Drivers of radio-controlled cars and pilots of large model helicopters need a strong, quick servo for steering and swashplate. It is a closed unit that turns an arm to the angle its receiver commands. This is a standard-size digital high-voltage RC servo. It must drop into existing frames and take existing arms and plugs.

It meets spray, mud, grit and hard knocks through the linkage. Owners wear gears out, so they must be able to change them with a screwdriver and without unsoldering. If it is held stalled, it must protect itself.

The maker plans 50,000 a year for several years, so dedicated tooling is welcome. It is a components firm with presswork, turning, die casting, gear cutting, plastic and rubber moulding, milling, heat treatment and electronics assembly, and the usual suppliers of motors, profiles, coatings and standard parts.

| Need | Target or limit |
|---|---|
| Stall torque | 1.55 N m at 8.4 V; 1.25 N m at 6.0 V |
| Speed at 8.4 V, unloaded | 60 degrees in 0.095 s |
| Travel | 180 degrees for 500 to 2,500 microsecond pulses |
| Held load | 0.5 N m for 2 minutes, still air at 25 °C |
| Push rod | on an arm supplied, at 13 mm radius |
| Supply | 6.0 to 8.4 V, 26 W nominal; plug carries 4 A at most |
| Lost motion at the arm | 1.5 degrees at most |
| Mass | 70 g at most |
| Frame | opening 41 x 21 mm; 4.5 mm mounting holes on 48 x 10 mm |
| Room from the frame's face | 30 mm below, 22 mm above, arm included |
| Output | standard 25-tooth spline, 5.94 mm, M3 thread; axis 10 mm from the middle, towards the lead |
| Lead | at least 240 mm, three-way receiver plug at 2.54 mm pitch |
| Water | spray and mud kept out; no immersion rating |

The designer's answer:

**One ratio has to satisfy two ratings**

The frame's 21 mm opening leaves room for a motor of about 17 mm between metal walls. A coreless motor of 17 x 18 mm gives 10.3 mN m at 3.7 A, where the controller limits it, and runs at 28,700 rpm on 8.4 V. Its light copper cup also reverses faster than an iron rotor.

I assume each gear stage passes on 0.9 of its torque. With four stages, the torque rating needs a ratio of at least 1.55 / (0.0103 x 0.656) = 229. The speed rating, 632 degrees a second, allows at most 28,700 x 6 / 632 = 272. I choose 5 x 4 x 3.5 x 3.3 = 231, since a higher ratio needs larger wheels and the output wheel already nearly fills the cover.

The motor's winding is chosen for the torque at 6.0 V. One of 2.45 ohm would stall at 3.15 A on 8.4 V and give 1.56 N m at the arm, but at 6.0 V only 1.56 x 6 / 8.4 = 1.11 N m, 11% short. With 0.85 of the turns, in thicker wire, the winding has 2.45 x 0.85² = 1.77 ohm. Lead and bridge add 0.22 ohm, so at 6.0 V it draws 6 / 1.99 = 3.02 A and gives 10.3 x 3.02 / 3.7 = 8.4 mN m.

Three stages would lose less torque, and 206:1 would do. But after a 3.3:1 last stage, two pairs would have to share 63:1, or 7.9:1 each. With ten-tooth pinions at module 0.3 their wheels are 24 mm across, and the cover has 17.9 mm inside.

**Folding four stages onto three axes**

In single file, the axes would span 9 + 9 + 9 + 10.75 = 37.75 mm. With the end gears' radii that makes 48 mm, against 37.9 mm of room. So the train folds back on itself. Gears 1 and 3 share a pin in the middle, and gear 2 turns on the motor's own axis.

The price is that gear 2's pin must stand directly above the motor pinion. The gear deck therefore carries a bridge over that pinion, and the second wheel is hat-shaped to clear it. Gears 1, 2 and 3 run on plain hardened 2 mm pins. Brass bushes spread the pins' load in the plastic, except at the foot of gear 2's pin, which is pressed into the bridge.

**What the teeth carry**

At stall the output wheel takes 1.56 / 0.00825 = 189 N at its pitch circle, and the third wheel 75 N. Divided by face and module, that is 189 / (4.5 x 0.5) = 84 MPa and 75 / (2.2 x 0.4) = 85 MPa, so the last two wheels work equally hard. I estimate 310 MPa at their roots with the notch, and 365 MPa at the third wheel's edge. The yield of 7075-T6 is about 503 MPa, but its fatigue strength is only about 160 MPa, and less once hard anodised. The number of stalls that the teeth last must be worked out before release; if it is too low, the third wheel must be steel too, as the output gear must be for its flanks.

Steel wheels would wear better. They hold about 2.1 cm³ of metal, so steel would add some 10 g and use up nearly all of the mass limit. So far I keep hard-anodised aluminium wheels and put hardened 16MnCr5 steel in the three small pinions, whose teeth meet more often than those of the wheels they drive. The motor pinion, with only 7 N on its teeth, is brass.

All gears are turned and hobbed. Each steel pinion has its teeth turned down to stubs at one end and pressed into a toothed hole in its wheel, so no key or glue carries the torque.

**An output shaft that is pulled sideways**

A rod at 13 mm pulls 1.55 / 0.013 = 119 N, above the upper bearing. Tooth load adds to it. With the rod level with the arm, the upper bearing takes up to 318 N and the lower up to 181 N, for opposite directions of pull.

A plain upper bush would rub away 0.15 x 318 N x 3 mm = 143 N mm, 9% of the torque, and there is none to spare. So the shaft runs in ball bearings: 6 x 10 x 2.5 above and 5 x 11 x 3 below, 13.55 mm apart between centres.

The potentiometer sits under the shaft, and its blade is a press fit in a slot in the shaft's end. A geared sensor would add backlash to the reading. A steel pin in the output wheel meets two lugs in the cover 3 degrees beyond the travel.

**Heat out, water in the way**

Holding 0.5 N m takes 3.7 x 0.5 / 1.56 = 1.19 A, or 2.5 W in the 1.77 ohm winding. An all-plastic case would trap that, so the 12 mm band round the motor is aluminium. Thermal compound 0.15 mm thick over some 400 mm² costs only about 1 K.

The case has three joints. Each has a moulded nitrile ring of 0.8 mm cord in a 0.62 mm gland, squeezed 22%. O-rings seal the shaft and the four case screws, and a rubber grommet closes the lead's notch.

**Four case pieces, two processes**

Top cover, gear deck and bottom cover are moulded in PA6-GF30, with 0.6 degrees of draft on most walls. At this volume the moulds pay, and posts, seats, ears and stops come free with the shape. The arm is moulded too.

The middle case has the same section all the way up, so it is extruded in 6063-T6, sawn, milled at ends and seat, and anodised. Die casting would need draft in the motor's seat, so more would have to be milled away to keep the compound's gap even. Board pad and label are die cut.

**Board and wires**

The board lies flat in the bottom cover, soldered straight to the motor's terminals. A foam pad squeezed 35% holds it against the motor and two legs of the deck. Four switches drive the motor. The controller limits the current to 3.7 A, and to 1.2 A after a second's stall. It lowers the current from 60 °C, and at 70 °C it falls back to a low current. It doesn't cut the current altogether, as in flight that could bring a large helicopter down on someone. Before the servo is released, tests must find a low current that a stalled motor survives and a swashplate can still be steered with.

The lead is a flat ribbon of three 1.4 mm wires, 265 mm long. Three thin wires rise to the potentiometer with a loop, so that the board can be lifted during assembly.

**Closing it and opening it again**

The deck is the base for assembly. Bush, pin, lower bearing, potentiometer and motor go on first, then the gears from above. The first gear is lowered 0.55 mm off its place and slid under the bridge. The cover closes the gear room with two tie screws, so the unit can be turned over without spilling gears. Middle case, board, grommet and bottom cover follow, and four 2 x 29 screws clamp the stack.

To change gears, the owner takes off the arm and these six screws and lifts the cover. No wire is touched.

**Check against the brief**

*Torque at 8.4 V:* 10.3 mN m x 231 x 0.656 = 1.56 N m. To be tested: the margin is under 1%, and the shaft seal's drag is not counted.

*Torque at 6.0 V:* 8.4 mN m x 231 x 0.656 = 1.27 N m. To be tested: the margin is under 2%, it rests on the assumed 0.9 a stage, and the seal's drag is not counted here either. A winding 5 K warmer uses it up, so an earlier stage needs a higher ratio; the speed allows up to 272:1 in all, before drag.

*Speed:* 28,700 x 6 / 231 = 745 degrees a second, or 0.081 s. To be tested, with about 15% in hand for the seal's drag.

*Travel and pulses:* 90 degrees each way is met by the mechanism. The controller's program is separate work.

*Held load:* to be tested. If the controller takes the hold for a stall, its 1.2 A limit gives 1.56 x 1.2 / 3.7 = 0.506 N m; 1 A would give only 0.42. Even if all heat stayed in the 19.8 g motor, 35 K would take about two minutes. In still air the controller will cut back after some minutes.

*Push rod:* met in size, with holes at 7.5, 10 and 13 mm. A full stall at 13 mm overloads the upper bearing, as below.

*Supply:* a full stall takes 3.7² x 1.99 = 27 W, about a watt over the nominal 26 W. That is missed: 26 W allows 3.61 A, which gives only 1.52 N m at 231:1. The higher ratio needed at 6.0 V mends this too: from 236:1 up, a limit of 3.6 A is enough. The current is met, with the limit at 3.7 A against the plug's 4 A. Without it the motor would draw 8.4 / 1.99 = 4.2 A, more than the plug can carry.

*Lost motion:* to be tested; I estimate about 1 degree.

*Mass:* met, 59.3 g of the 70 g allowed.

*Frame and room:* the 40.5 x 20.5 mm body fits the 41 x 21 mm opening, with 27 of 30 mm used below the frame's face and 19.6 of 22 mm above. The ears have 4.5 mm holes on 48 x 10 mm, as asked. The grommet's flange stands 1.3 mm proud, so the servo must be tilted in, and the flange folds slightly.

*Output, lead and plug:* met, with 25 teeth on 5.94 mm, an M3 thread, the axis 10 mm from the middle towards the lead, 265 mm of lead against 240, and three sockets at 2.54 mm.

*Water:* to be tested.

*Gear change:* met for the four gears above the motor. Missed for the motor pinion, which is pressed on the motor's shaft under the bridge. This miss remains unless the maker agrees to sell a spare deck with motor, pinion, potentiometer, middle case, board and lead already fitted; with a screwdriver, the owner moves the gears and both covers over to it.

*Stalls and knocks:* stalls are to be tested, and knocks are missed. The current limits answer a stall, but nothing in the train gives way to a knock. Cars need a sprung arm that yields above 1.55 N m but below 1.56 x 503 / 365 = 2.1 N m, where the third wheel's teeth would bend. The nearer to 1.55 the better, as 2.1 would put 318 x 2.1 / 1.56 = 430 N on the upper bearing; the arm's spring and height have to be worked out, and the model that follows has only the rigid arm.

Two weak spots remain. In a full stall the upper bearing's 318 N exceeds its static rating of about 220 N; at 0.5 N m it sees 103 N. The output wheel's flanks see an estimated 1,040 MPa at stall, so repeated stalls will bed them in and add backlash. The controller cuts that load to about a third after a second, but neither spot is mended yet. The cover needs room for an upper bearing rated above the sprung arm's 430 N, and the output gear must be hardened steel, which the mass limit allows.

design.py (build123d, millimetres) builds the pieces and their assembly, and ends with product, the parts list, where each made piece names the folder of its shop programs. Its other words: bodies: what moves as one, the first standing still; joins: how the copies of a body hold; joints: a tree, each at 0 in the pose drawn; couples: gears, screws, belts and cables; cables: drawn only; order: each copy with the way it comes from, and how far; show: about six seconds of the product at work; in_place: wound, tied or threaded where it sits; yearly: how many are made in a year; spec: the ratings, loads, sizes and flows of such a product; drives: what moves each axis; tools: tool points with their payload. Part 1 of 2:

FILE: design.py
"""Standard-size digital high-voltage servo: coreless motor, four spur stages, 1.55 N m at 8.4 V."""

import functools
import math
from collections import namedtuple

from build123d import *


# ---- Case. Heights are measured from the base; the mouldings are drawn at their own heights.
LENGTH, WIDTH, HEIGHT, CORNER_R = 40.5, 20.5, 36.5, 0.9
CASE_Z, DECK_Z, COVER_Z = 6, 18, 24.5
DRAFT, FINE_DRAFT = 1, 0.6
ROOT_R = 0.4  # fillet where the mouldings' walls and bosses meet their floors
WALL, LIP = 1.3, 0.8  # outer wall, and the locating lip inside it
PLAY, LUG_PLAY, LEAD_IN = 0.05, 0.1, 0.3  # room a side at lips and at lugs, and their chamfer
RIM, RIM_R, GLAND_H, CORD = 0.4, 1.1, 0.62, 0.8  # gland of the joint rings, which are squeezed 22%
LUG_H, SIDE_LUG, END_LUG = 1.7, (1.7, 13.7), (3.1, 4.3)  # lugs that enter the middle case
WALL_STOCK, REGISTER_H, MOTOR_GAP = 0.15, 2, 5  # the extruded wall is milled to size where the lugs bear
LIP_INSET, ROOM_INSET, CASE_WALL = WALL + PLAY, WALL + PLAY + LIP, WALL + PLAY - LUG_PLAY
SEAT_GRIP = 0.01  # bearings and the gear pin are a light press in nylon, against a shoulder
SCREW_X, SCREW_Y = 17.5, 7.5  # far enough out for the cover's screw posts to clear the output wheel
SCREW_D, SCREW_L, SCREW_HOLE, SCREW_PILOT, POST_R, COLUMN_R = 2, 29, 2.2, 1.6, 1.7, 1.95
CORNERS = [(i * SCREW_X, j * SCREW_Y) for i in (-1, 1) for j in (-1, 1)]

# ---- Gear train: 50/10 x 48/12 x 35/10 x 33/10 = 231 to 1
Gear = namedtuple("Gear", "module teeth pressure shift backlash")
PINION_THIN = 0.01  # the wheels are cut thinner still, for their hard anodising; the play at pins and bearings takes up the moulded centres' scatter
FAST, STRONG = (20, 0.4, 0.06), (25, 0.25, 0.05)  # first two and last two stages: pressure angle, shift, and how much thinner the wheel is cut


def stage(module, small, large, pressure, shift, thin):
    return Gear(module, small, pressure, shift, PINION_THIN), Gear(module, large, pressure, -shift, thin)


MOTOR_PINION, WHEEL_1 = stage(0.3, 10, 50, *FAST)
PINION_1, WHEEL_2 = stage(0.3, 12, 48, *FAST)
PINION_2, WHEEL_3 = stage(0.4, 10, 35, *STRONG)
PINION_3, WHEEL_4 = stage(0.5, 10, 33, *STRONG)
OUT_X = 10
MID_X = OUT_X - PINION_3.module * (PINION_3.teeth + WHEEL_4.teeth) / 2
MOTOR_X = MID_X - PINION_2.module * (PINION_2.teeth + WHEEL_3.teeth) / 2
FACE_1, FACE_2, FACE_3, FACE_4, MOTOR_PINION_H = 0.8, 1.3, 2.2, 4.5, 2
WHEEL_1_Z, WHEEL_2_Z, WHEEL_3_Z, WHEEL_4_Z, MOTOR_PINION_Z = 22.7, 23.9, 30.4, 25.6, 21.8
PINION_2_Z, PINION_3_Z, END_PLAY = 27, 25.6, 0.1  # the play is at each thrust face
STUB_1, STUB_2, STUB_3, STUB_GRIP = 3.9, 4.3, 5.4, 0.03  # stub teeth pressed into the wheels
PILOT_1, PILOT_2, PILOT_3 = 3.3, 3.5, 4.4  # the wheels' bores before broaching
HAT_D, HAT_BORE, HAT_H, HAT_DEPTH = 9.8, 7.8, 5.8, 3.3  # wheel 2 covers the bridge
SHAFT_D, GEAR_PIN_L, GEAR_PIN_Z, CENTRE_PIN_L = 2, 10, 24.6, 14  # the gears run on plain hardened pins
RUN_BORE = 2.03  # reamed in the pinions; their thin case moves it by microns, and each is gauged after hardening
BUSH_BORE = 2.01  # a slip fit: the pins stand still in their bushes
BUSH_D, BUSH_L, BUSH_SEAT, BUSH_BOSS_D, UPPER_BUSH_Z = 4.03, 2, 4, 6.4, 32.85
EDGE, BORE_EDGE = 0.15, 0.08  # chamfers of the small turned pieces
PINION_END, WHEEL_END = 0.3, 0.5  # chamfered tooth ends keep the first pinion clear of the output wheel
PINION_1_H = PINION_3_Z - END_PLAY - WHEEL_1_Z
PINION_2_H = UPPER_BUSH_Z - END_PLAY - PINION_2_Z
PINION_3_H = UPPER_BUSH_Z - END_PLAY - PINION_3_Z
CROWN = WHEEL_2_Z + HAT_H - PINION_2_Z
STUB_3_H = PINION_3_Z + PINION_3_H - WHEEL_3_Z

# ---- Output gear, its bearings, seal and stop
UPPER_BEARING, LOWER_BEARING = (6, 10, 2.5), (5, 11, 3)  # MR106 and 618/5: bore, outside, width
UPPER_BEARING_Z, LOWER_BEARING_Z, SHAFT_FOOT = 32.8, 19, 19.2
JOURNAL_D, LOWER_JOURNAL_D, END_FLOAT = 5.99, 4.99, 0.1
HUB_D, NECK_D, RELIEF_D, RELIEF_H = 6.5, 5.6, 9.2, 0.3  # each shoulder touches one ring only
NECK_Z = LOWER_BEARING_Z + LOWER_BEARING[2] + END_FLOAT
SPLINE, SPLINE_D, SPLINE_ROOT = Gear(0.226, 25, 40, 0, 0), 5.94, 5.36  # the standard 25T servo spline, a V serration
SPLINE_Z, SHAFT_TOP, SPLINE_END = 37.3, 43, 0.35
UNDERCUT_D, UNDERCUT_W = 5.2, 0.5  # run-out below the spline
THREAD_D, THREAD_L, TAP_DRILL, TAP_DRILL_L = 3, 6, 2.5, 7.5
KEY_W, KEY_L, KEY_DEPTH = 1.48, 4.2, 2.6  # the slot grips the potentiometer's plastic blade by 0.02
TRAVEL, OVERTRAVEL = 90, 3  # degrees each way, and on to the stops
STOP_R, STOP_D, STOP_SEAT, STOP_L, STOP_PROUD, STOP_LUG_W = 5.7, 2, 1.98, 6, 2.3, 3.4
SHAFT_CORD, SHAFT_GLAND_D, SHAFT_GLAND_H, SHAFT_HOLE = 1, 7.6, 1.25, 6.3
GLAND_MOUTH_D, GLAND_MOUTH_H = 8.1, 0.55  # the cone that leads the cover over the shaft's O-ring

# ---- Top cover. The ears have the standard servo pattern, 48 x 10.
SHOULDER_Z, NOSE_Z, NOSE_X, NOSE_BULGE = 33.3, 31.6, -9, 0.35
TAIL_X, TAIL_Z, TAIL_BLEND = 18.6, 31.2, 2
COVER_R, CORNER_BEVEL = 0.4, 1  # the corners are rounded above the ears, and bevelled under them
HUMP_Z, HUMP_W, HUMP_R, HUMP_BLEND, HUMP_EDGE = 35.5, 18.6, 9.7, 8, 0.3
SLOPE_FOOT_X, SLOPE_TOP_X, SLOPE_BLEND = -19.9, -15.4, 2.5
PANEL_X, PANEL_W, PANEL_R, PANEL_DEPTH = (-19.3, -16.1), 15.8, 0.5, 0.35
FRAME_X, FRAME_L, FRAME_W, FRAME_RIM, FRAME_DEPTH = -7.6, 11.4, 17.2, 0.55, 0.4
LABEL_L, LABEL_W, LABEL_R, LABEL_T = 9.9, 15.6, 1, 0.2
PAD_D, PAD_H = 5, 0.3
BOSS_D, CAP_D, CAP_Z = 12.8, 11.2, 37.1
RIB_COUNT, RIB_W, RIB_END_R, RIB_H = 6, 0.9, 8.5, (0.9, 0.3)
EAR_SPAN, EAR_Z, EAR_T, EAR_TIP_W, EAR_R = 54, 27, 2.5, 19.4, 2
MOUNT_X, MOUNT_Y, MOUNT_D, MOUNT_SLOT = 48, 10, 4.5, 2.6
GUSSET_W, GUSSET_END_X, GUSSET_H = 1.1, 24.9, (1.5, 0.5)
TIE_X, TIE_Y, TIE_SEAT_Z, TIE_BOSS_D, TIE_NOTCH, TIE_NOTCH_Y = 2.9, 8, 35.2, 3.2, 3.8, 8.8
TIE_D, TIE_L, TIE_HOLE, TIE_PILOT = 1.6, 17, 1.8, 1.3
TIES = [(TIE_X, j * TIE_Y) for j in (-1, 1)]
ROOF, TIP_ROOM = 1.2, 0.6  # roof thickness, and room past a screw's tip

# ---- Gear deck
FLOOR_Z, FLOOR_T, DECK_WALL, DECK_LIP_H = 20.6, 1.4, 2.3, 0.6
BRIDGE_D, BRIDGE_UNDER_Z, BRIDGE_NOSE_D, GEAR_ROOM = 7, 24.1, 3.6, 0.3
GEAR_1_SLIDE = 0.55  # gear 1 is lowered this far off its place, then slid under the bridge
HOUSING_D, POT_Z = 13.8, 17.8  # the lower bearing's housing, and the face under it that carries the potentiometer
LEG_D, LEGS = 2, [(15.9, j * 3.4) for j in (-1, 1)]  # two legs reach down to the board's free end

# ---- Motor, potentiometer and board
MOTOR_D, MOTOR_L, MOTOR_BOSS_D, MOTOR_BOSS_H, MOTOR_SHAFT = 17, 18, 5, 1, 1.5
MOTOR_OHMS, END_CAP_D, END_CAP_PROUD = 1.77, 14, 0.5  # the plastic end cap keeps the steel shell off the board
MOTOR_PINION_BORE, MOTOR_FLAT = 1.49, 0.55  # the flat is measured from the axis
MOTOR_SCREW_Y, MOTOR_SCREW_D, MOTOR_SCREW_L, MOTOR_TAP_L = 5.5, 1.6, 3, 2.2
TERMINAL_Y, TERMINAL_D, TERMINAL_L = 5.5, 0.9, 1.1
SEAT_D, SEAT_WALL, SEAT_MOUTH_X, BAY_X = 17.3, 1.4, -16.2, -3.8  # the deck locates the motor; thermal compound fills the seat's gap
CHANNEL_D, CHANNEL_WALL, CHANNEL_SLIT, PROFILE_R = 2.5, 1.2, 1.5, 0.4
POT_SIDE, POT_H, POT_SHAFT, POT_BLADE, POT_PILOT_D, POT_PILOT_H = 9.4, 5, 3, 1.5, 4.4, 0.6
POT_EAR_Y, POT_EAR_T, POT_EAR_W, POT_SCREW_D, POT_SCREW_L, POT_SCREW_PILOT = 6.6, 1, 3.6, 1.7, 5, 1.35
POT_PIN_X, POT_PIN_PITCH, POT_PIN_L, SENSOR_WIRE = 3.5, 2, 1.8, 0.7
SENSOR_LOOP = [(8, 8.9, 0.3, (-1, 0.2, 0)), (5.6, 6.8, 0.5, (0, 0.2, -1)), (8, 4.7, 0.7, (1, 0.2, 0))]  # x, z, share of the way across, heading
BOARD_T, BOARD_W, BOARD_L, BOARD_SHOULDER_X, BOARD_TONGUE_W = 0.8, 15.8, 33.8, 13.8, 8.2
BOARD_Z = FLOOR_Z - MOTOR_L - BOARD_T
LEAD_PADS, LEAD_HOLE = [(13, 2 * j) for j in (-1, 0, 1)], 1  # ground, supply, signal
SENSOR_PADS, SENSOR_HOLE = [(12.2, 5.2 + 1.4 * j) for j in (-1, 0, 1)], 0.6  # ground, wiper, 3.3 V
MOTOR_PADS, MOTOR_HOLE = [(MOTOR_X, j * TERMINAL_Y) for j in (-1, 1)], 1.1

# ---- Bottom cover and grommet
BASE_EDGE, RECESS_EDGE, RECESS, RECESS_H = 1.7, 0.6, 5.1, 1.7
RECESS_R = RECESS - (LENGTH / 2 - SCREW_X)
BASE_T, MOTOR_ROOM_D = 1, 17.5
FOAM_X, FOAM_L, FOAM_W, FOAM_R, FOAM_T, FOAM_SEAT = 2.5, 18, 7, 1, 1, 0.15  # squeezed 35%, it holds the board against the motor and the deck's legs
HEAD_D, HEAD_GLAND_D, HEAD_GLAND_H, HEAD_RING = 4.2, 2.75, 0.65, (1.8, 0.5)  # the case screws' washer heads, and the O-rings round their shanks
LEAD_Z, WIRE_D = 4.5, 1.4
NECK_W, NECK_H, INNER_FLANGE = 5.9, 3, (0.9, 7.4, 1)  # flange: thickness, width, drop below the neck
NECK_SQUEEZE, WIRE_GRIP, WIRE_WEB = 0.15, 0.15, 0.5  # the neck is drawn oversize and its way undersize, to seal and hold the ribbon
FLANGE_T, FLANGE_W, FLANGE_H, FLANGE_RISE = 1.3, 7.4, 5.4, 0.3
SLEEVE_L, SLEEVE_ROOT, SLEEVE_TIP = 3.6, (6.1, 3.3), (5.6, 3)

# ---- Star horn
ARMS, ARM_Z, ARM_T, ARM_R, ARM_TIP_R, CROTCH_R, CROTCH_FILLET = 6, 42.5, 2.8, 15.8, 2.5, 7.1, 0.6
LINK_HOLE, LINK_RADII = 1.4, (7.5, 10, 13)
HORN_HUB_D, HORN_Z, HORN_RECESS_D, HORN_RECESS_H = 8.6, 39.5, 8.8, 1
SOCKET_GRIP, HORN_HOLE, HORN_SCREW_L = 0.02, 3.2, 6  # the socket is tight on each tooth's tip and flanks
HORN_COLLAR, COLLAR_RIM = (6.8, 0.6), 0.3  # the horn screw's washer head has a raised rim
HORN_TURN = 10 * 360 / SPLINE.teeth  # the horn sits ten teeth round
HORN_SEAT_Z = ARM_Z + ARM_T - HORN_RECESS_H

# ---- Lead, plug and twist tie. The plug is the JR type: three sockets at 2.54.
PLUG_L, PLUG_H, PLUG_T, PLUG_PITCH, PLUG_AT, PLUG_TURN = 15, 7.8, 2.6, 2.54, (25.9, -27.5), 21
PLUG_GRIP_L, PLUG_STEP, PLUG_BEVEL, LATCH_X, LATCH_W = 5.4, 0.15, 0.4, (6, 8.6, 10.8), 1.6  # latch: root, tip, and the end of its window
HANK_AT, HANK_W, FOIL_W, FOIL_T = (14.3, -31), 6.2, 3.4, 0.3

ON_FLOOR = (Align.CENTER, Align.CENTER, Align.MIN)
HANGING = (Align.CENTER, Align.CENTER, Align.MAX)


def tip_d(gear):
    return gear.module * (gear.teeth + 2 + 2 * gear.shift)


def root_d(gear):
    return gear.module * (gear.teeth - 2.5 + 2 * gear.shift)


def polar(radius, degrees, centre=(0, 0)):
    return centre[0] + radius * math.cos(math.radians(degrees)), centre[1] + radius * math.sin(math.radians(degrees))


def half_tooth(gear, radius, fatter=0):
    """Half the angle that an involute tooth takes up at a radius, in degrees."""
    pressure, pitch_r = math.radians(gear.pressure), gear.module * gear.teeth / 2
    thickness = gear.module * (math.pi / 2 + 2 * gear.shift * math.tan(pressure)) - gear.backlash + fatter
    roll = math.acos(min(pitch_r * math.cos(pressure) / radius, 1))
    return math.degrees(thickness / 2 / pitch_r + math.tan(pressure) - pressure - math.tan(roll) + roll)


def toothed(gear, z=0, outer=None, inner=None, fatter=0):
    """A gear's outline at height z, with a tooth on +x; outer and inner cut its teeth short."""
    tip, root, pitch = (outer or tip_d(gear)) / 2, (inner or root_d(gear)) / 2, 360 / gear.teeth
    flank = [(r, half_tooth(gear, r, fatter)) for r in (root + (tip - root) * k / 4 for k in range(5))]
    with BuildLine() as tooth:
        rise = Spline([polar(r, -a) for r, a in flank])
        fall = Spline([polar(r, a) for r, a in flank])
        ThreePointArc(rise @ 1, (tip, 0), fall @ 1)
        ThreePointArc(fall @ 0, polar(root, pitch / 2), polar(root, pitch - flank[0][1]))
    with BuildSketch(Plane.XY.offset(z)) as outline:
        make_face([edge.rotate(Axis.Z, k * pitch) for k in range(gear.teeth) for edge in tooth.edges()])
    return outline.sketch


def stub_hole(pinion, stub, pilot, z=0):
    """The broached hole that grips a pinion's stub teeth."""
    return toothed(pinion, z, stub - STUB_GRIP, pilot, -STUB_GRIP / 2)


def flatted_bore():
    """The motor pinion's broached hole."""
    with BuildSketch() as outline:
        Circle(MOTOR_PINION_BORE / 2)
        with Locations((MOTOR_FLAT, 0)):
            Rectangle(MOTOR_SHAFT, MOTOR_SHAFT, align=(Align.MIN, Align.CENTER), mode=Mode.SUBTRACT)
    return outline.sketch


def section(*points):
    """A closed outline in the XZ plane."""
    with BuildSketch(Plane.XZ) as outline:
        with BuildLine():
            Polyline(*points, close=True)
        make_face()
    return outline.sketch


def tooth_ends(d, z, size):
    """What a chamfer takes off teeth of diameter d at height z; a negative size is for their upper end."""
    return section((d / 2 - abs(size), z), (d / 2 + abs(size), z), (d / 2 + abs(size), z + 2 * size))


def plan(z, inset=0, radius=CORNER_R):
    """The case's outline at height z, drawn in by inset."""
    with BuildSketch(Plane.XY.offset(z)) as outline:
        RectangleRounded(LENGTH - 2 * inset, WIDTH - 2 * inset, radius)
    return outline.sketch


def discs(z, d, places):
    with BuildSketch(Plane.XY.offset(z)) as outline:
        with Locations(*places):
            Circle(d / 2)
    return outline.sketch


def seats(z, d, depth, places, lead_in=EDGE):
    """Blind holes with a chamfered mouth at height z; a negative depth runs downward."""
    with BuildPart() as holes:
        extrude(discs(z, d, places), amount=depth)
        extrude(discs(z, d + 2 * lead_in, places), amount=math.copysign(lead_in / math.tan(math.radians(30)), depth), taper=30)
    return holes.part


def corner_blocks(z, radius):
    """Squares that fill the four corners and are rounded about the case screws."""
    with BuildSketch(Plane.XY.offset(z)) as outline:
        with GridLocations(2 * (SCREW_X + 2), 2 * (SCREW_Y + 2), 2, 2):
            RectangleRounded(2 * (radius + 2), 2 * (radius + 2), radius)
    return outline.sketch


def spigot(z, way):
    """The step inside a joint ring, with the lugs that locate in the middle case; way is +1 up or -1 down."""
    with BuildPart() as step:
        extrude(plan(z, LIP_INSET, 0.5), amount=way * LUG_H)
        chamfer(step.edges().group_by(Axis.Z)[-1 if way > 0 else 0], LEAD_IN)
        with BuildSketch(Plane.XY.offset(z + way * (GLAND_H - PLAY))):
            Rectangle(LENGTH, WIDTH)
            with Locations((sum(SIDE_LUG) / 2, 0)):
                Rectangle(SIDE_LUG[1] - SIDE_LUG[0], WIDTH, mode=Mode.SUBTRACT)
            with GridLocations(0, sum(END_LUG), 1, 2):
                Rectangle(LENGTH, END_LUG[1] - END_LUG[0], mode=Mode.SUBTRACT)
        extrude(amount=way * LUG_H, mode=Mode.SUBTRACT)
        with Locations((MOTOR_X, 0, z)):  # there is no room for the step beside the motor
            Box(MOTOR_GAP, WIDTH, 2 * LUG_H, mode=Mode.SUBTRACT)
    return step.part


def rib(start, end, z, heights, width):
    """A rib along +x that stands on z, with a falling back and a round end."""
    with BuildPart() as body:
        extrude(section((start, z), (end, z), (end, z + heights[1]), (start, z + heights[0])), amount=width / 2, both=True)
        fillet(body.edges().filter_by(Axis.Z).group_by(Axis.X)[-1], 0.45 * width)
    return body.part


def cover_form(inset, drop):
    """Walls, shoulder and hump of the top cover: its outside, or the room in it."""
    nose, tail, shoulder = -LENGTH / 2 + inset, LENGTH / 2 - inset, SHOULDER_Z - drop
    with BuildPart() as hump:
        with BuildSketch(Plane.XY.offset(EAR_Z)) as outline:
            with Locations((OUT_X, 0)):
                Rectangle(OUT_X + LENGTH / 2, HUMP_W - 2 * inset, align=(Align.MAX, Align.CENTER))
                Circle(HUMP_R - inset)
            fillet(outline.vertices().filter_by(lambda v: 0 < v.X < OUT_X), HUMP_BLEND)
        extrude(amount=HUMP_Z - drop - EAR_Z, taper=FINE_DRAFT)
        foot, top = SLOPE_FOOT_X + 1.1 * inset, SLOPE_TOP_X + 0.4 * inset
        with BuildSketch(Plane.XZ) as side:
            Polygon((foot, EAR_Z), (LENGTH, EAR_Z), (LENGTH, HUMP_Z - drop), (top, HUMP_Z - drop), (foot, NOSE_Z - 0.5 * drop), align=None)
            fillet(side.vertices().group_by(Axis.Y)[-1].sort_by(Axis.X)[0], SLOPE_BLEND - drop)
        extrude(amount=WIDTH, both=True, mode=Mode.INTERSECT)
        fillet(hump.edges().filter_by(lambda e: e.center().Z > NOSE_Z + 1 - drop and e.bounding_box().min.Z > NOSE_Z - 0.1 - drop), ROOT_R if inset else HUMP_EDGE)
    with BuildPart() as form:
        extrude(plan(COVER_Z, inset, 0.5 if inset else COVER_R), amount=HEIGHT - COVER_Z, taper=FINE_DRAFT)
        with BuildSketch(Plane.XZ) as flank:
            with BuildLine():
                side = Polyline((NOSE_X, shoulder), (TAIL_X - inset / 2, shoulder), (tail, TAIL_Z - drop / 3), (tail, CASE_Z), (nose, CASE_Z), (nose, NOSE_Z - drop))
                SagittaArc(side @ 1, side @ 0, NOSE_BULGE)
            make_face()
            fillet(flank.vertices().group_by(Axis.Y)[-1].sort_by(Axis.X)[-1], TAIL_BLEND - drop)
        extrude(amount=WIDTH, both=True, mode=Mode.INTERSECT)
        add(hump.part)
    return form.part


def cover_room():
    """The gear room, less the posts, bosses and stops that hang in it"""
    stop = TRAVEL + OVERTRAVEL + math.degrees(math.asin(STOP_D / 2 / STOP_R))
    with BuildPart() as room:
        add(cover_form(WALL, ROOF))
        extrude(corner_blocks(COVER_Z, POST_R), amount=HUMP_Z - COVER_Z, taper=-FINE_DRAFT, mode=Mode.SUBTRACT)
        with BuildSketch(Plane.XY.offset(UPPER_BEARING_Z)):
            with Locations((OUT_X, 0)):
                Circle(BOSS_D / 2)
            with Locations(*TIES):
                Circle(TIE_NOTCH / 2)
        extrude(amount=HEIGHT - UPPER_BEARING_Z, mode=Mode.SUBTRACT)
        extrude(discs(UPPER_BUSH_Z + EDGE, BUSH_BOSS_D, [(MID_X, 0), (MOTOR_X, 0)]), amount=BUSH_L, mode=Mode.SUBTRACT)
        with BuildSketch(Plane.XY.offset(WHEEL_3_Z + 0.1)) as lugs:
            with Locations(Location((OUT_X, 0), stop) * Pos(UPPER_BEARING[1] / 2 + 0.2, 0)):
                Rectangle(WIDTH / 2 - UPPER_BEARING[1] / 2, STOP_LUG_W, align=(Align.MIN, Align.MIN))
            mirror(about=Plane.XZ)
        extrude(lugs.sketch, amount=HUMP_Z - WHEEL_3_Z, dir=(0, 0, 1), taper=-FINE_DRAFT, mode=Mode.SUBTRACT)
    return room.part


@functools.cache
def make_top_cover():
    ear_top, root_x = EAR_Z + EAR_T, LENGTH / 2 - WALL / 2
    slope = (HUMP_Z - NOSE_Z) / (SLOPE_TOP_X - SLOPE_FOOT_X)
    with BuildPart() as ears:
        with BuildSketch(Plane.XY.offset(EAR_Z)) as outline:
            for way in (-1, 1):
                Polygon((way * root_x, -way * WIDTH / 2), (way * EAR_SPAN / 2, -way * EAR_TIP_W / 2), (way * EAR_SPAN / 2, way * EAR_TIP_W / 2), (way * root_x, way * WIDTH / 2), align=None)
            fillet(outline.vertices().filter_by(lambda v: abs(v.X) > LENGTH / 2), EAR_R)
            with GridLocations(MOUNT_X, MOUNT_Y, 2, 2):
                Circle(MOUNT_D / 2, mode=Mode.SUBTRACT)
            with GridLocations(EAR_SPAN, MOUNT_Y, 2, 2):
                Rectangle(EAR_SPAN - MOUNT_X, MOUNT_SLOT, mode=Mode.SUBTRACT)
            fillet(outline.vertices().filter_by(lambda v: abs(v.X) > EAR_SPAN / 2 - 0.01 and abs(v.Y) < (MOUNT_Y + MOUNT_SLOT) / 2 + 0.01), 0.3)
        extrude(amount=EAR_T)
        with BuildSketch(Plane.XY.offset(COVER_Z)):
            Rectangle(2 * EAR_SPAN, WIDTH)
        extrude(amount=HEIGHT - COVER_Z, taper=FINE_DRAFT, mode=Mode.INTERSECT)
    with BuildPart() as panel:
        sunk = [(x, NOSE_Z + (x - SLOPE_FOOT_X) * slope - PANEL_DEPTH) for x in PANEL_X]
        extrude(section(*sunk, (PANEL_X[1], HEIGHT), (PANEL_X[0], HEIGHT)), amount=PANEL_W / 2, both=True)
        fillet(panel.edges().filter_by(Axis.Z), PANEL_R)
    with BuildPart() as cover:
        add(cover_form(0, 0))
        with BuildSketch(Plane.XY.offset(EAR_Z)):
            with GridLocations(LENGTH, WIDTH, 2, 2):
                RegularPolygon(CORNER_BEVEL, 4)
        extrude(amount=COVER_Z - EAR_Z, mode=Mode.SUBTRACT)
        # Ears, flush with the side walls, and their gussets
        add(ears.part)
        with PolarLocations(0, 2):
            add(rib(root_x, GUSSET_END_X, ear_top, GUSSET_H, GUSSET_W))
        # Sunk panel in the slope, label frame, and the pad over the centre pin
        add(panel.part, mode=Mode.SUBTRACT)
        with Locations((FRAME_X, 0, HUMP_Z)):
            Box(FRAME_L, FRAME_W, HEIGHT - HUMP_Z, align=ON_FLOOR)
        with BuildSketch(Plane.XY.offset(HEIGHT)):
            with Locations((FRAME_X, 0)):
                RectangleRounded(FRAME_L - 2 * FRAME_RIM, FRAME_W - 2 * FRAME_RIM, 0.5)
        extrude(amount=-FRAME_DEPTH, mode=Mode.SUBTRACT)
        extrude(discs(HUMP_Z, PAD_D, [(MID_X, 0)]), amount=PAD_H)
        # Stepped output boss with its ribs
        extrude(discs(HUMP_Z, BOSS_D, [(OUT_X, 0)]), amount=HEIGHT - HUMP_Z)
        extrude(discs(HEIGHT, CAP_D, [(OUT_X, 0)]), amount=CAP_Z - HEIGHT)
        with Locations(*[Location((OUT_X, 0), k * 360 / RIB_COUNT) for k in range(RIB_COUNT) if k != RIB_COUNT // 2]):
            add(rib(CAP_D / 2, RIB_END_R, HUMP_Z, RIB_H, RIB_W))
        # Notches and seats for the two tie screws
        with Locations(*[(x, math.copysign(TIE_NOTCH_Y + 1, y), SHOULDER_Z) for x, y in TIES]):
            Box(TIE_NOTCH, 2, HEIGHT - SHOULDER_Z, align=ON_FLOOR, mode=Mode.SUBTRACT)
        extrude(discs(SHOULDER_Z, TIE_BOSS_D, TIES), amount=TIE_SEAT_Z - SHOULDER_Z)
        extrude(discs(TIE_SEAT_Z, TIE_NOTCH - 0.2, TIES), amount=1, mode=Mode.SUBTRACT)
        # Inside: gear room, bearing seat, seal gland, bush seats and screw holes
        add(cover_room(), mode=Mode.SUBTRACT)
        add(seats(UPPER_BEARING_Z, UPPER_BEARING[1] - SEAT_GRIP, UPPER_BEARING[2], [(OUT_X, 0)]), mode=Mode.SUBTRACT)
        shoulder, top = UPPER_BEARING[1] / 2 - 0.6, UPPER_BEARING_Z + UPPER_BEARING[2]
        bore = section((0, top), (shoulder, top), (shoulder, top + 0.1), (GLAND_MOUTH_D / 2, top + 0.1), (SHAFT_GLAND_D / 2, top + GLAND_MOUTH_H),
                       (SHAFT_GLAND_D / 2, top + SHAFT_GLAND_H), (SHAFT_HOLE / 2, top + SHAFT_GLAND_H), (SHAFT_HOLE / 2, CAP_Z), (0, CAP_Z))
        revolve(Pos(OUT_X, 0) * bore, Axis((OUT_X, 0, 0), (0, 0, 1)), mode=Mode.SUBTRACT)
        add(seats(UPPER_BUSH_Z + EDGE, BUSH_SEAT, BUSH_L - EDGE, [(MID_X, 0), (MOTOR_X, 0)]), mode=Mode.SUBTRACT)
        extrude(discs(TIE_SEAT_Z, TIE_HOLE, TIES), amount=WHEEL_3_Z - TIE_SEAT_Z, mode=Mode.SUBTRACT)
        add(seats(COVER_Z, SCREW_PILOT, RECESS_H + SCREW_L + TIP_ROOM - COVER_Z, CORNERS, LEAD_IN), mode=Mode.SUBTRACT)
    return cover.part


@functools.cache
def make_gear_deck():
    floor_top, gear_1_d = FLOOR_Z + FLOOR_T, tip_d(WHEEL_1) + 2 * GEAR_ROOM
    under, pot_screws = DECK_Z - GLAND_H + PLAY, [(OUT_X, j * POT_EAR_Y) for j in (-1, 1)]
    with BuildPart() as tray:  # the room of the first two gears
        extrude(plan(floor_top, DECK_WALL, 0.5), amount=WHEEL_4_Z - floor_top, taper=-FINE_DRAFT)
        extrude(corner_blocks(COVER_Z, COLUMN_R), amount=floor_top - COVER_Z, mode=Mode.SUBTRACT)
        extrude(corner_blocks(COVER_Z, COLUMN_R), amount=DECK_LIP_H)
        with Locations((TIE_X, 0, floor_top)):
            Box(TIE_NOTCH, WIDTH - 2 * WALL, WHEEL_4_Z - floor_top, align=ON_FLOOR)
        fillet(tray.faces().sort_by(Axis.Z)[0].edges(), ROOT_R)
    with BuildPart() as vault:  # the room of the motor's nose and the potentiometer
        extrude(plan(FLOOR_Z, DECK_WALL, 0.5), amount=DECK_Z - LUG_H - FLOOR_Z, taper=-FINE_DRAFT)
        fillet(vault.edges().group_by(Axis.Z)[-1], ROOT_R)
        extrude(corner_blocks(under, COLUMN_R), amount=FLOOR_Z - under, taper=-FINE_DRAFT, mode=Mode.SUBTRACT)
        extrude(discs(DECK_Z - LUG_H, TIE_BOSS_D, TIES), amount=FLOOR_Z - DECK_Z + LUG_H, taper=-FINE_DRAFT, mode=Mode.SUBTRACT)
        extrude(discs(FLOOR_Z - LIP, BUSH_BOSS_D, [(MID_X, 0)]), amount=LIP, mode=Mode.SUBTRACT)
        extrude(discs(FLOOR_Z, MOTOR_D + 0.2, [(MOTOR_X, 0)]), amount=DECK_Z - LUG_H - FLOOR_Z, taper=-FINE_DRAFT)
    with BuildPart() as bridge:  # it stands over the motor pinion, and carries the gear pin
        extrude(discs(floor_top, BRIDGE_D, [(MOTOR_X, 0)]), amount=PINION_2_Z - END_PLAY - floor_top, taper=FINE_DRAFT)
        extrude(discs(floor_top, gear_1_d, [(MID_X, 0)]), amount=PINION_2_Z - floor_top, taper=-FINE_DRAFT, mode=Mode.SUBTRACT)
    with BuildPart() as deck:
        extrude(plan(COVER_Z), amount=DECK_Z - COVER_Z, taper=FINE_DRAFT)
        # Seal gland and lip for the top cover, spigot for the middle case
        extrude(plan(COVER_Z, RIM, RIM_R), amount=-GLAND_H, mode=Mode.SUBTRACT)
        extrude(plan(COVER_Z - GLAND_H, LIP_INSET, 0.5), amount=GLAND_H + DECK_LIP_H)
        chamfer(deck.edges().group_by(Axis.Z)[-1], LEAD_IN)
        add(spigot(DECK_Z, -1))
        add([tray.part, vault.part], mode=Mode.SUBTRACT)
        add(bridge.part)
        extrude(discs(floor_top, BUSH_BOSS_D, [(MID_X, 0)]), amount=FLOOR_Z + BUSH_L - EDGE - floor_top)
        # The lower bearing's housing, the potentiometer's bosses and the board's legs
        extrude(discs(FLOOR_Z, HOUSING_D, [(OUT_X, 0)]), amount=POT_Z - FLOOR_Z, taper=FINE_DRAFT)
        extrude(discs(FLOOR_Z, POT_EAR_W - 0.1, pot_screws), amount=POT_Z - POT_H + POT_EAR_T - FLOOR_Z, taper=FINE_DRAFT)
        extrude(discs(FLOOR_Z, LEG_D, LEGS), amount=BOARD_Z + BOARD_T - FLOOR_Z, taper=FINE_DRAFT)
        # Seats and holes
        extrude(discs(FLOOR_Z, MOTOR_BOSS_D + PLAY, [(MOTOR_X, 0)]), amount=BRIDGE_UNDER_Z - FLOOR_Z, taper=FINE_DRAFT, mode=Mode.SUBTRACT)
        extrude(discs(BRIDGE_UNDER_Z, BRIDGE_NOSE_D, [(MOTOR_X, 0)]), amount=PINION_2_Z - END_PLAY - BRIDGE_UNDER_Z, taper=FINE_DRAFT)
        add(seats(PINION_2_Z - END_PLAY, SHAFT_D - SEAT_GRIP, GEAR_PIN_Z - PINION_2_Z + END_PLAY, [(MOTOR_X, 0)]), mode=Mode.SUBTRACT)
        add(seats(FLOOR_Z + BUSH_L - EDGE, BUSH_SEAT, EDGE - BUSH_L, [(MID_X, 0)]), mode=Mode.SUBTRACT)
        add(seats(floor_top, LOWER_BEARING[1] - SEAT_GRIP, LOWER_BEARING_Z - floor_top, [(OUT_X, 0)]), mode=Mode.SUBTRACT)
        extrude(discs(LOWER_BEARING_Z, RELIEF_D, [(OUT_X, 0)]), amount=-RELIEF_H, mode=Mode.SUBTRACT)
        extrude(discs(POT_Z, POT_PILOT_D + PLAY, [(OUT_X, 0)]), amount=LOWER_BEARING_Z - POT_Z, mode=Mode.SUBTRACT)
        extrude(discs(FLOOR_Z, TIE_HOLE, [(MOTOR_X, j * MOTOR_SCREW_Y) for j in (-1, 1)]), amount=FLOOR_T, mode=Mode.SUBTRACT)
        extrude(discs(POT_Z - POT_H, POT_SCREW_PILOT, pot_screws), amount=POT_SCREW_L + TIP_ROOM, mode=Mode.SUBTRACT)
        extrude(discs(floor_top, TIE_PILOT, TIES), amount=TIE_SEAT_Z - TIE_L - TIP_ROOM - floor_top, mode=Mode.SUBTRACT)
        extrude(discs(under, SCREW_HOLE, CORNERS), amount=COVER_Z - under, mode=Mode.SUBTRACT)
    return deck.part


def case_profile(seat_d=SEAT_D):
    """The extruded section: a sleeve with the motor's seat and four open screw channels."""
    inner_x, inner_w = LENGTH / 2 - CASE_WALL - WALL_STOCK, WIDTH - 2 * (CASE_WALL + WALL_STOCK)
    with BuildSketch() as bay:
        with Locations((inner_x, 0)):
            Rectangle(inner_x - BAY_X, inner_w, align=(Align.MAX, Align.CENTER))
        with Locations((MOTOR_X, 0)):
            Circle(SEAT_D / 2 + SEAT_WALL, mode=Mode.SUBTRACT)
        add(corner_blocks(0, CHANNEL_D / 2 + CHANNEL_WALL), mode=Mode.SUBTRACT)
        for way in (-1, 1):
            with Locations(Location((SCREW_X, way * SCREW_Y), way * 45)):
                Rectangle(2 * CHANNEL_D, CHANNEL_SLIT, align=(Align.MAX, Align.CENTER))
    with BuildSketch() as voids:
        add(bay.sketch)
        with Locations((MOTOR_X, 0)):
            Circle(seat_d / 2)
        with Locations(((SEAT_MOUTH_X - inner_x) / 2, 0)):
            SlotCenterToCenter(2 * SCREW_Y, inner_x + SEAT_MOUTH_X, rotation=90)
        with Locations(*CORNERS[2:]):
            Circle(CHANNEL_D / 2)
    with BuildSketch() as profile:
        RectangleRounded(LENGTH, WIDTH, CORNER_R)
        add(voids.sketch, mode=Mode.SUBTRACT)
        blended = lambda v: abs(abs(v.Y) - SCREW_Y) < 0.01 or abs(abs(v.X) - SCREW_X) < 0.01
        fillet([v for wire in profile.face().inner_wires() for v in wire.vertices() if not blended(v)], PROFILE_R)
    return profile.sketch


def registers():
    """The pockets that bring the wall to size for the lugs, as x, length and width"""
    run_out = RIM_R + LUG_PLAY
    sides = (sum(SIDE_LUG) / 2, SIDE_LUG[1] - SIDE_LUG[0] + 2 * run_out, WIDTH - 2 * CASE_WALL)
    return [sides, *((way * (LENGTH / 2 - CASE_WALL - run_out), 2 * run_out, 2 * (END_LUG[1] + run_out)) for way in (-1, 1))]


@functools.cache
def make_middle_case():
    height = DECK_Z - CASE_Z
    with BuildPart() as case:
        extrude(case_profile(), amount=height)
        # Each end is sunk inside a rim, for its joint ring
        extrude(plan(0, RIM, RIM_R), amount=GLAND_H, mode=Mode.SUBTRACT)
        extrude(plan(height, RIM, RIM_R), amount=-GLAND_H, mode=Mode.SUBTRACT)
        with BuildSketch(Plane.XY, Plane.XY.offset(height)):
            for x, length, width in registers():
                with Locations((x, 0)):
                    RectangleRounded(length, width, RIM_R)
        extrude(amount=REGISTER_H, both=True, mode=Mode.SUBTRACT)
    return case.part


@functools.cache
def make_bottom_cover():
    top = CASE_Z + GLAND_H - PLAY
    with BuildPart() as room:
        extrude(plan(BASE_T, ROOM_INSET + PLAY, 0.5), amount=CASE_Z + LUG_H - BASE_T, taper=-FINE_DRAFT)
        extrude(corner_blocks(BASE_T, RECESS_R + BASE_T), amount=BOARD_Z + BOARD_T - 0.1 - BASE_T, mode=Mode.SUBTRACT)
        extrude(corner_blocks(top, COLUMN_R), amount=BASE_T - top, taper=-FINE_DRAFT, mode=Mode.SUBTRACT)
        extrude(discs(BOARD_Z + BOARD_T - 0.1, MOTOR_ROOM_D, [(MOTOR_X, 0)]), amount=CASE_Z, taper=-FINE_DRAFT)
        fillet(room.faces().sort_by(Axis.Z)[0].edges(), ROOT_R)
        with Locations((FOAM_X, 0, BASE_T)):
            Box(FOAM_L + 1, FOAM_W + 1, FOAM_SEAT, align=ON_FLOOR, mode=Mode.SUBTRACT)
    with BuildPart() as foot:
        extrude(plan(CASE_Z, 0, RECESS / 2), amount=-CASE_Z, taper=FINE_DRAFT)
        fillet(foot.edges().group_by(Axis.Z)[0], BASE_EDGE)
        extrude(corner_blocks(0, RECESS_R), amount=CASE_Z, mode=Mode.SUBTRACT)
    with BuildPart() as cover:
        extrude(plan(CASE_Z), amount=RECESS_H - CASE_Z, taper=FINE_DRAFT)
        fillet(cover.edges().group_by(Axis.Z)[0], RECESS_EDGE)
        add(foot.part)
        add(spigot(CASE_Z, 1))
        add(room.part, mode=Mode.SUBTRACT)
        with Locations((LENGTH / 2, 0, CASE_Z - NECK_H)):
            Box(2 * ROOM_INSET + 1, NECK_W, CASE_Z, align=ON_FLOOR, mode=Mode.SUBTRACT)
        with Locations(*[Pos(x, y, RECESS_H) * Rot(X=180) for x, y in CORNERS]):
            CounterBoreHole(SCREW_HOLE / 2, HEAD_GLAND_D / 2, HEAD_GLAND_H, CASE_Z)
    return cover.part


@functools.cache
def make_board_pad():
    """Self-adhesive foam, drawn at its free thickness"""
    with BuildPart() as pad:
        with BuildSketch():
            RectangleRounded(FOAM_L, FOAM_W, FOAM_R)
        extrude(amount=FOAM_T)
    return pad.part


@functools.cache
def make_joint_ring():
    """A round cord, moulded to the case's outline so that it lies in its gland unstretched"""
    with BuildPart() as ring:
        path = plan(0, (RIM + LIP_INSET) / 2, CORD).wire()
        with BuildSketch(Plane(path @ 0, z_dir=path % 0)):
            Circle(CORD / 2)
        sweep(path=path)
    return ring.part


def ribbon_way(x):
    """The grommet's hole, which follows the ribbon's three wires."""
    with BuildSketch(Plane.YZ.offset(x)) as outline:
        with GridLocations(WIRE_D, 0, 3, 1):
            Circle((WIRE_D - WIRE_GRIP) / 2)
        Rectangle(2 * WIRE_D, WIRE_WEB)
    return outline.sketch


@functools.cache
def make_grommet():
    """Its origin is where the lead passes the case's end face."""
    thick, wide, drop = INNER_FLANGE
    neck_l = ROOM_INSET + PLAY
    with BuildPart() as grommet:
        with BuildSketch(Plane.YZ):
            with Locations((0, FLANGE_RISE)):
                RectangleRounded(FLANGE_W, FLANGE_H, 0.8)
        extrude(amount=FLANGE_T)
        fillet(grommet.edges().group_by(Axis.X)[-1], 0.4)
        for x, size in ((FLANGE_T, SLEEVE_ROOT), (FLANGE_T + SLEEVE_L, SLEEVE_TIP)):
            with BuildSketch(Plane.YZ.offset(x)):
                RectangleRounded(*size, 0.8)
        loft()
        # Neck, inner flange, and the ridge that carries the joint ring's gland across the notch
        Box(neck_l, NECK_W + 2 * NECK_SQUEEZE, NECK_H + 2 * NECK_SQUEEZE, align=(Align.MAX, Align.CENTER, Align.CENTER))
        with Locations((-neck_l, 0, NECK_H / 2 + NECK_SQUEEZE)):
            Box(thick, wide, NECK_H + NECK_SQUEEZE + drop, align=(Align.MAX, Align.CENTER, Align.MAX))
        with Locations((-LIP_INSET, 0, NECK_H / 2)):
            Box(neck_l + thick - LIP_INSET, NECK_W + 2 * NECK_SQUEEZE, GLAND_H - PLAY, align=(Align.MAX, Align.CENTER, Align.MIN))
        extrude(ribbon_way(0), amount=FLANGE_T + SLEEVE_L, both=True, mode=Mode.SUBTRACT)
    return grommet.part


@functools.cache
def make_star_horn():
    """Its origin is the hub's underside."""
    arm_z, top, socket = ARM_Z - HORN_Z, ARM_Z + ARM_T - HORN_Z, SHAFT_TOP - HORN_Z
    tip_x, crotch = ARM_R - ARM_TIP_R, polar(CROTCH_R, 180 / ARMS)
    touch = math.degrees(math.atan2(crotch[1], crotch[0] - tip_x) - math.acos(ARM_TIP_R / math.dist(crotch, (tip_x, 0))))
    with BuildPart() as horn:
        with BuildSketch(Plane.XY.offset(arm_z)) as star:
            with BuildLine():
                for turn in (k * 360 / ARMS for k in range(ARMS)):
                    tip = CenterArc(polar(tip_x, turn), ARM_TIP_R, turn - touch, 2 * touch)
                    Line(polar(CROTCH_R, turn - 180 / ARMS), tip @ 0)
                    Line(tip @ 1, polar(CROTCH_R, turn + 180 / ARMS))
            make_face()
            fillet(star.vertices().filter_by(lambda v: math.hypot(v.X, v.Y) < CROTCH_R + 0.1), CROTCH_FILLET)
        extrude(amount=ARM_T)
        fillet(horn.edges().group_by(Axis.Z)[-1], 0.2)
        extrude(discs(0, HORN_HUB_D, [(0, 0)]), amount=arm_z, taper=-DRAFT)
        fillet(horn.faces().filter_by(Plane.XY).sort_by(Axis.Z)[1].inner_wires()[0].edges(), ROOT_R)
        with Locations((0, 0, top)):
            CounterBoreHole(HORN_HOLE / 2, HORN_RECESS_D / 2, HORN_RECESS_H)
            for radius in LINK_RADII:
                with PolarLocations(radius, ARMS):
                    Hole(LINK_HOLE / 2)
        # Socket for the 25T spline, with a lead-in
        extrude(toothed(SPLINE, 0, SPLINE_D - SOCKET_GRIP, SPLINE_ROOT + 0.1, -SOCKET_GRIP), amount=socket, mode=Mode.SUBTRACT)
        Cone(SPLINE_D / 2 + EDGE, SPLINE_ROOT / 2 - 0.1, LEAD_IN, align=ON_FLOOR, mode=Mode.SUBTRACT)
    return horn.part


@functools.cache
def make_label():
    with BuildPart() as label:
        with BuildSketch():
            RectangleRounded(LABEL_L, LABEL_W, LABEL_R)
        extrude(amount=LABEL_T)
    return label.part


@functools.cache
def make_output_gear():
    """Wheel, both journals and splined shaft in one; its origin is the wheel's underside."""
    foot, neck, shoulder, spline, top = (z - WHEEL_4_Z for z in (SHAFT_FOOT, NECK_Z, UPPER_BEARING_Z, SPLINE_Z, SHAFT_TOP))
    lower_r, journal_r = LOWER_JOURNAL_D / 2, JOURNAL_D / 2
    with BuildPart() as gear:
        extrude(toothed(WHEEL_4), amount=FACE_4)
        revolve(tooth_ends(tip_d(WHEEL_4), 0, WHEEL_END), mode=Mode.SUBTRACT)
        revolve(section((0, foot), (lower_r - EDGE, foot), (lower_r, foot + EDGE), (lower_r, neck), (NECK_D / 2, neck), (NECK_D / 2, FACE_4), (HUB_D / 2, FACE_4),
                        (HUB_D / 2, shoulder), (journal_r, shoulder), (journal_r, spline - UNDERCUT_W - 0.1), (journal_r - 0.1, spline - UNDERCUT_W),
                        (UNDERCUT_D / 2, spline - UNDERCUT_W), (UNDERCUT_D / 2, spline), (0, spline)))
        extrude(toothed(SPLINE, spline, SPLINE_D, SPLINE_ROOT), amount=top - spline)
        revolve(tooth_ends(SPLINE_D, top, -SPLINE_END), mode=Mode.SUBTRACT)
        # Slot for the potentiometer, stop pin's hole and the horn's thread
        with BuildSketch(Plane.XY.offset(foot)):
            SlotOverall(KEY_L, KEY_W)
        extrude(amount=KEY_DEPTH, mode=Mode.SUBTRACT)
        with BuildSketch(Plane.XY.offset(foot)):
            SlotOverall(KEY_L + 2 * BORE_EDGE, KEY_W + 2 * BORE_EDGE)
        extrude(amount=BORE_EDGE, taper=45, mode=Mode.SUBTRACT)
        extrude(discs(0, STOP_SEAT, [(STOP_R, 0)]), amount=FACE_4, mode=Mode.SUBTRACT)
        with Locations((0, 0, top)):
            CounterBoreHole(TAP_DRILL / 2, THREAD_D / 2, THREAD_L, TAP_DRILL_L)
    return gear.part


def wheel(gear, face, pinion, stub, pilot):
    with BuildPart() as disc:
        extrude(toothed(gear), amount=face)
        extrude(stub_hole(pinion, stub, pilot), amount=face, mode=Mode.SUBTRACT)
    return disc.part


@functools.cache
def make_wheel_1():
    return wheel(WHEEL_1, FACE_1, PINION_1, STUB_1, PILOT_1)


@functools.cache
def make_wheel_2():
    with BuildPart() as hat:
        extrude(toothed(WHEEL_2), amount=FACE_2)
        Cylinder(HAT_D / 2, HAT_H, align=ON_FLOOR)
        chamfer(hat.edges().group_by(Axis.Z)[-1], LEAD_IN)
        Cylinder(HAT_BORE / 2, HAT_DEPTH, align=ON_FLOOR, mode=Mode.SUBTRACT)
        extrude(stub_hole(PINION_2, STUB_2, PILOT_2), amount=HAT_H, mode=Mode.SUBTRACT)
    return hat.part


@functools.cache
def make_wheel_3():
    return wheel(WHEEL_3, FACE_3, PINION_3, STUB_3, PILOT_3)


def pinion(gear, height, stub, stub_h):
    """Full teeth above, stub teeth below; the step between them is the wheel's shoulder."""
    with BuildPart() as body:
        extrude(toothed(gear), amount=height)
        revolve(section((stub / 2 - EDGE, 0), (stub, 0), (stub, stub_h), (stub / 2, stub_h), (stub / 2, EDGE)), mode=Mode.SUBTRACT)
        revolve(tooth_ends(tip_d(gear), height, -PINION_END), mode=Mode.SUBTRACT)
        bore, mouth = RUN_BORE / 2, RUN_BORE / 2 + BORE_EDGE
        revolve(section((0, 0), (mouth, 0), (bore, BORE_EDGE), (bore, height - BORE_EDGE), (mouth, height), (0, height)), mode=Mode.SUBTRACT)
    return body.part


@functools.cache
def make_pinion_1():
    return pinion(PINION_1, PINION_1_H, STUB_1, FACE_1)


@functools.cache
def make_pinion_2():
    return pinion(PINION_2, PINION_2_H, STUB_2, CROWN)


@functools.cache
def make_pinion_3():
    """It stands with its stub teeth upward."""
    return pinion(PINION_3, PINION_3_H, STUB_3, STUB_3_H)


@functools.cache
def make_motor_pinion():
    with BuildPart() as body:
        extrude(toothed(MOTOR_PINION), amount=MOTOR_PINION_H)
        extrude(flatted_bore(), amount=MOTOR_PINION_H, mode=Mode.SUBTRACT)
    return body.part


@functools.cache
def make_bush():
    """It spreads a pin's load in the nylon; the upper end takes the gear's thrust, and the outside is knurled"""
    with BuildPart() as bush:
        Cylinder(BUSH_D / 2, BUSH_L, align=ON_FLOOR)
        Hole(BUSH_BORE / 2)
        rims = bush.edges().filter_by(GeomType.CIRCLE).group_by(Axis.Z)
        chamfer([rims[0].sort_by(SortBy.RADIUS)[-1], *rims[-1]], EDGE)
    return bush.part


@functools.cache
def make_board():
    with BuildPart() as board:
        with BuildSketch() as outline:
            Rectangle(2 * BOARD_SHOULDER_X, BOARD_W)
            Rectangle(BOARD_L, BOARD_TONGUE_W)
            fillet(outline.vertices(), 1)
        extrude(amount=BOARD_T)
        for d, pads in ((LEAD_HOLE, LEAD_PADS), (SENSOR_HOLE, SENSOR_PADS), (MOTOR_HOLE, MOTOR_PADS)):
            extrude(discs(0, d, pads), amount=BOARD_T, mode=Mode.SUBTRACT)
    return board.part

# ---- Bought parts
def make_motor_stator():
    """Steel shell, bearing tube and inner magnet; its origin is the front face"""
    r, bore, boss, end = MOTOR_D / 2, MOTOR_SHAFT / 2 + 0.02, MOTOR_BOSS_D / 2, END_CAP_PROUD - MOTOR_L
    with BuildPart() as stator:
        revolve(section((r - 1, end), (r - LEAD_IN, end), (r, end + LEAD_IN), (r, -LEAD_IN), (r - LEAD_IN, 0), (boss, 0), (boss, MOTOR_BOSS_H - EDGE), (boss - EDGE, MOTOR_BOSS_H),
                        (bore, MOTOR_BOSS_H), (bore, -2), (1.2, -2), (1.2, -11), (bore, -11), (bore, -13), (6.3, -13), (6.3, -2.8), (r - 1, -2.8)))
        extrude(discs(0, MOTOR_SCREW_D, [(0, j * MOTOR_SCREW_Y) for j in (-1, 1)]), amount=-MOTOR_TAP_L, mode=Mode.SUBTRACT)
    return stator.part


def make_motor_end_cap():
    """The plastic brush holder, with the two terminals; its origin is the face that the board lies on"""
    with BuildPart() as cap:
        Cylinder(END_CAP_D / 2, END_CAP_PROUD, align=ON_FLOOR)
        extrude(discs(END_CAP_PROUD, MOTOR_D - 2, [(0, 0)]), amount=0.7)
        extrude(discs(0, TERMINAL_D, [(0, j * TERMINAL_Y) for j in (-1, 1)]), amount=-TERMINAL_L)
    return cap.part


def make_motor_rotor():
    """Shaft, commutator and the self-supporting copper cup"""
    r, top, end = MOTOR_SHAFT / 2, MOTOR_PINION_Z + MOTOR_PINION_H - FLOOR_Z, -MOTOR_L + 1.25
    with BuildPart() as rotor:
        revolve(section((0, end), (r, end), (r, -16.4), (1.4, -16.4), (1.4, -14.3), (7.25, -14.3), (7.25, -3.3), (6.55, -3.3), (6.55, -13.4), (1.4, -13.4), (1.4, -13.05),
                        (r, -13.05), (r, top - EDGE), (r - EDGE, top), (0, top)))
        with Locations((MOTOR_FLAT, 0, top)):
            Box(MOTOR_SHAFT, MOTOR_SHAFT, MOTOR_PINION_H, align=(Align.MIN, Align.CENTER, Align.MAX), mode=Mode.SUBTRACT)
    return rotor.part


def make_pot_body():
    """Its origin is the face that bears on the deck"""
    with BuildPart() as pot:
        with BuildSketch():
            RectangleRounded(POT_SIDE, POT_SIDE, 0.8)
        extrude(amount=-POT_H)
        with BuildSketch(Plane.XY.offset(-POT_H)):
            SlotCenterToCenter(2 * POT_EAR_Y, POT_EAR_W - 0.6, rotation=90)
            with GridLocations(0, 2 * POT_EAR_Y, 1, 2):
                Circle(POT_SCREW_D / 2 + 0.1, mode=Mode.SUBTRACT)
        extrude(amount=POT_EAR_T)
        Cylinder(POT_PILOT_D / 2, POT_PILOT_H, align=ON_FLOOR)
        with Locations(*[(POT_PIN_X, j * POT_PIN_PITCH, -POT_H) for j in (-1, 0, 1)]):
            Box(0.3, 0.8, POT_PIN_L, align=HANGING)
        extrude(discs(POT_PILOT_H, POT_SHAFT + 0.06, [(0, 0)]), amount=-POT_H + 0.4, mode=Mode.SUBTRACT)
        extrude(discs(-1.5, POT_SIDE - 1.8, [(0, 0)]), amount=-1.6, mode=Mode.SUBTRACT)
    return pot.part


def make_pot_shaft():
    """Wiper disc and flatted shaft"""
    flats, top = POT_PILOT_H + 0.3, SHAFT_FOOT + KEY_DEPTH - 0.3 - POT_Z
    with BuildPart() as shaft:
        extrude(discs(1.1 - POT_H, POT_SHAFT, [(0, 0)]), amount=top + POT_H - 1.1)
        with Locations(*[(0, j * (POT_BLADE + POT_SHAFT) / 2, flats) for j in (-1, 1)]):
            Box(2 * POT_SHAFT, POT_SHAFT, top, align=ON_FLOOR, mode=Mode.SUBTRACT)
        chamfer(shaft.edges().group_by(Axis.Z)[-1], LEAD_IN)
        extrude(discs(-1.65, POT_SIDE - 2.2, [(0, 0)]), amount=-1.3)
    return shaft.part


def make_ring(size, inner):
    bore, outside, width = size
    split = bore / 2 + 0.17 * (outside - bore)
    with BuildPart() as ring:
        if inner:
            revolve(section((bore / 2 + 0.1, 0), (split, 0), (split, width), (bore / 2 + 0.1, width), (bore / 2, width - 0.1), (bore / 2, 0.1)))
        else:
            r, land = outside / 2, outside / 2 - 0.5
            revolve(section((split + 0.03, 0.2), (land, 0.2), (land, 0), (r - 0.1, 0), (r, 0.1), (r, width - 0.1), (r - 0.1, width), (land, width), (land, width - 0.2), (split + 0.03, width - 0.2)))
    return ring.part


def make_screw(d, length, head_d, head_h, point=0, collar=None):
    """A pan-head screw with a cross recess; point: length of a tapping screw's tip; collar: diameter and height of a washer head."""
    with BuildPart() as screw:
        with BuildSketch(Plane.XZ):
            with BuildLine():
                tip = [(0.2 * d / 2, -length), (d / 2, point - length)] if point else [(0.38 * d, -length), (d / 2, 0.12 * d - length)]
                side = Polyline((0.2 * head_d, head_h), (0, head_h), (0, -length), *tip, (d / 2, 0), (head_d / 2, 0), (head_d / 2, 0.45 * head_h))
                SagittaArc(side @ 0, side @ 1, 0.16 * head_h)
            make_face()
        revolve()
        if collar:
            Cylinder(collar[0] / 2, collar[1], align=ON_FLOOR)
        wing = section((-0.3 * head_d, head_h), (-0.08 * head_d, 0.3 * head_h), (0.08 * head_d, 0.3 * head_h), (0.3 * head_d, head_h))
        for turn in (0, 90):
            extrude(Rot(Z=turn) * wing, amount=0.075 * head_d, both=True, mode=Mode.SUBTRACT)
    return screw.part


def make_horn_screw():
    d, thick = HORN_COLLAR
    with BuildPart() as screw:
        add(make_screw(THREAD_D, HORN_SCREW_L, 5.2, 2.3, collar=HORN_COLLAR))
        revolve(section((d / 2, thick), (d / 2, thick + COLLAR_RIM), (d / 2 - COLLAR_RIM, thick + COLLAR_RIM), (d / 2 - 2 * COLLAR_RIM, thick)))
    return screw.part


def make_pin(d, length):
    with BuildPart() as pin:
        Cylinder(d / 2, length, align=ON_FLOOR)
        chamfer(pin.edges().filter_by(GeomType.CIRCLE), d / 10)
    return pin.part


def make_o_ring(bore, cord):
    with BuildPart() as ring:
        Torus((bore + cord) / 2, cord / 2)
    return ring.part


def make_plug():
    """It lies on edge along +x; its origin is under the end that the wires enter."""
    ways = [PLUG_H / 2 + j * PLUG_PITCH for j in (-1, 0, 1)]
    root, tip, end = LATCH_X
    with BuildPart() as plug:
        with Locations((0, PLUG_STEP / 2)):
            Box(PLUG_L, PLUG_T - PLUG_STEP, PLUG_H, align=(Align.MIN, Align.CENTER, Align.MIN))
        chamfer(plug.edges().filter_by(Axis.X).group_by(Axis.Y)[0], PLUG_BEVEL)  # the keying bevels
        Box(PLUG_GRIP_L, PLUG_T, PLUG_H, align=(Align.MIN, Align.CENTER, Align.MIN))
        with Locations(*[(0, 0, z) for z in ways]):
            Box(8, 1.8, 1.8, mode=Mode.SUBTRACT)
        with Locations(*[(PLUG_L, 0, z) for z in ways]):
            Box(12, 0.9, 0.9, mode=Mode.SUBTRACT)
        with BuildSketch(Plane.XZ.offset(-PLUG_T / 2)):  # a window for each contact, and the slits that free its latch
            with Locations(*[(end, z) for z in ways]):
                Rectangle(end - root, LATCH_W, align=(Align.MAX, Align.CENTER))
            with Locations(*[(tip, z) for z in ways]):
                Rectangle(tip - root, LATCH_W - 0.5, align=(Align.MAX, Align.CENTER), mode=Mode.SUBTRACT)
        extrude(amount=0.5, mode=Mode.SUBTRACT)
    return plug.part


def make_twist_tie():
    """Foil band round the hank, with its twist and two tails; its origin is on the floor under the hank."""
    high = 3 * WIRE_D + 0.2 + 2 * FOIL_T
    knot_y = -HANK_W / 2 - 2.2
    with BuildPart() as tie:
        with BuildSketch(Plane.YZ):
            with Locations((0, high / 2)):
                RectangleRounded(HANK_W + 2 * FOIL_T, high, 1)
                RectangleRounded(HANK_W, high - 2 * FOIL_T, 1 - FOIL_T, mode=Mode.SUBTRACT)
        extrude(amount=FOIL_W / 2, both=True)
        with Locations((0, -HANK_W / 2 - FOIL_T / 2, high / 2)):
            Cylinder(0.9, 2.6, rotation=(90, 0, 0), align=ON_FLOOR)
        for turn, lean, tilt, length in ((4, -3, 50, 12.5), (187, 4, -35, 10)):
            with Locations(Pos(0, knot_y, high / 2) * Rot(Z=turn) * Rot(Y=lean) * Rot(X=tilt)):
                Box(length, FOIL_W, FOIL_T, align=(Align.MIN, Align.CENTER, Align.CENTER))
    return tie.part


# ---- The lead, 265 long: x, y and heading of the ribbon from the grommet, through the hank, to the plug
HANK = [(34.2, -4.6, -60), (36, -11.5, -90), (33, -20, -132), (24, -25.3, -157), (14.3, -28.8, -175), (3, -28.2, 172), (-10.6, -26.6, 180),
        (-16.5, -32.5, -90), (-10.6, -38.4, 0), (3, -35.4, 19), (14.3, -33.2, 2), (25, -34.4, -14), (36.4, -37.2, 0), (40.9, -32.7, 90), (36.4, -28.2, 180),
        (25, -30.1, -166), (14.3, -31.7, -177), (3, -33.9, -161), (-10.6, -36.95, 180), (-15.05, -32.5, 90), (-10.6, -28.05, 0), (3, -29.65, -8), (14.3, -30.25, 3)]
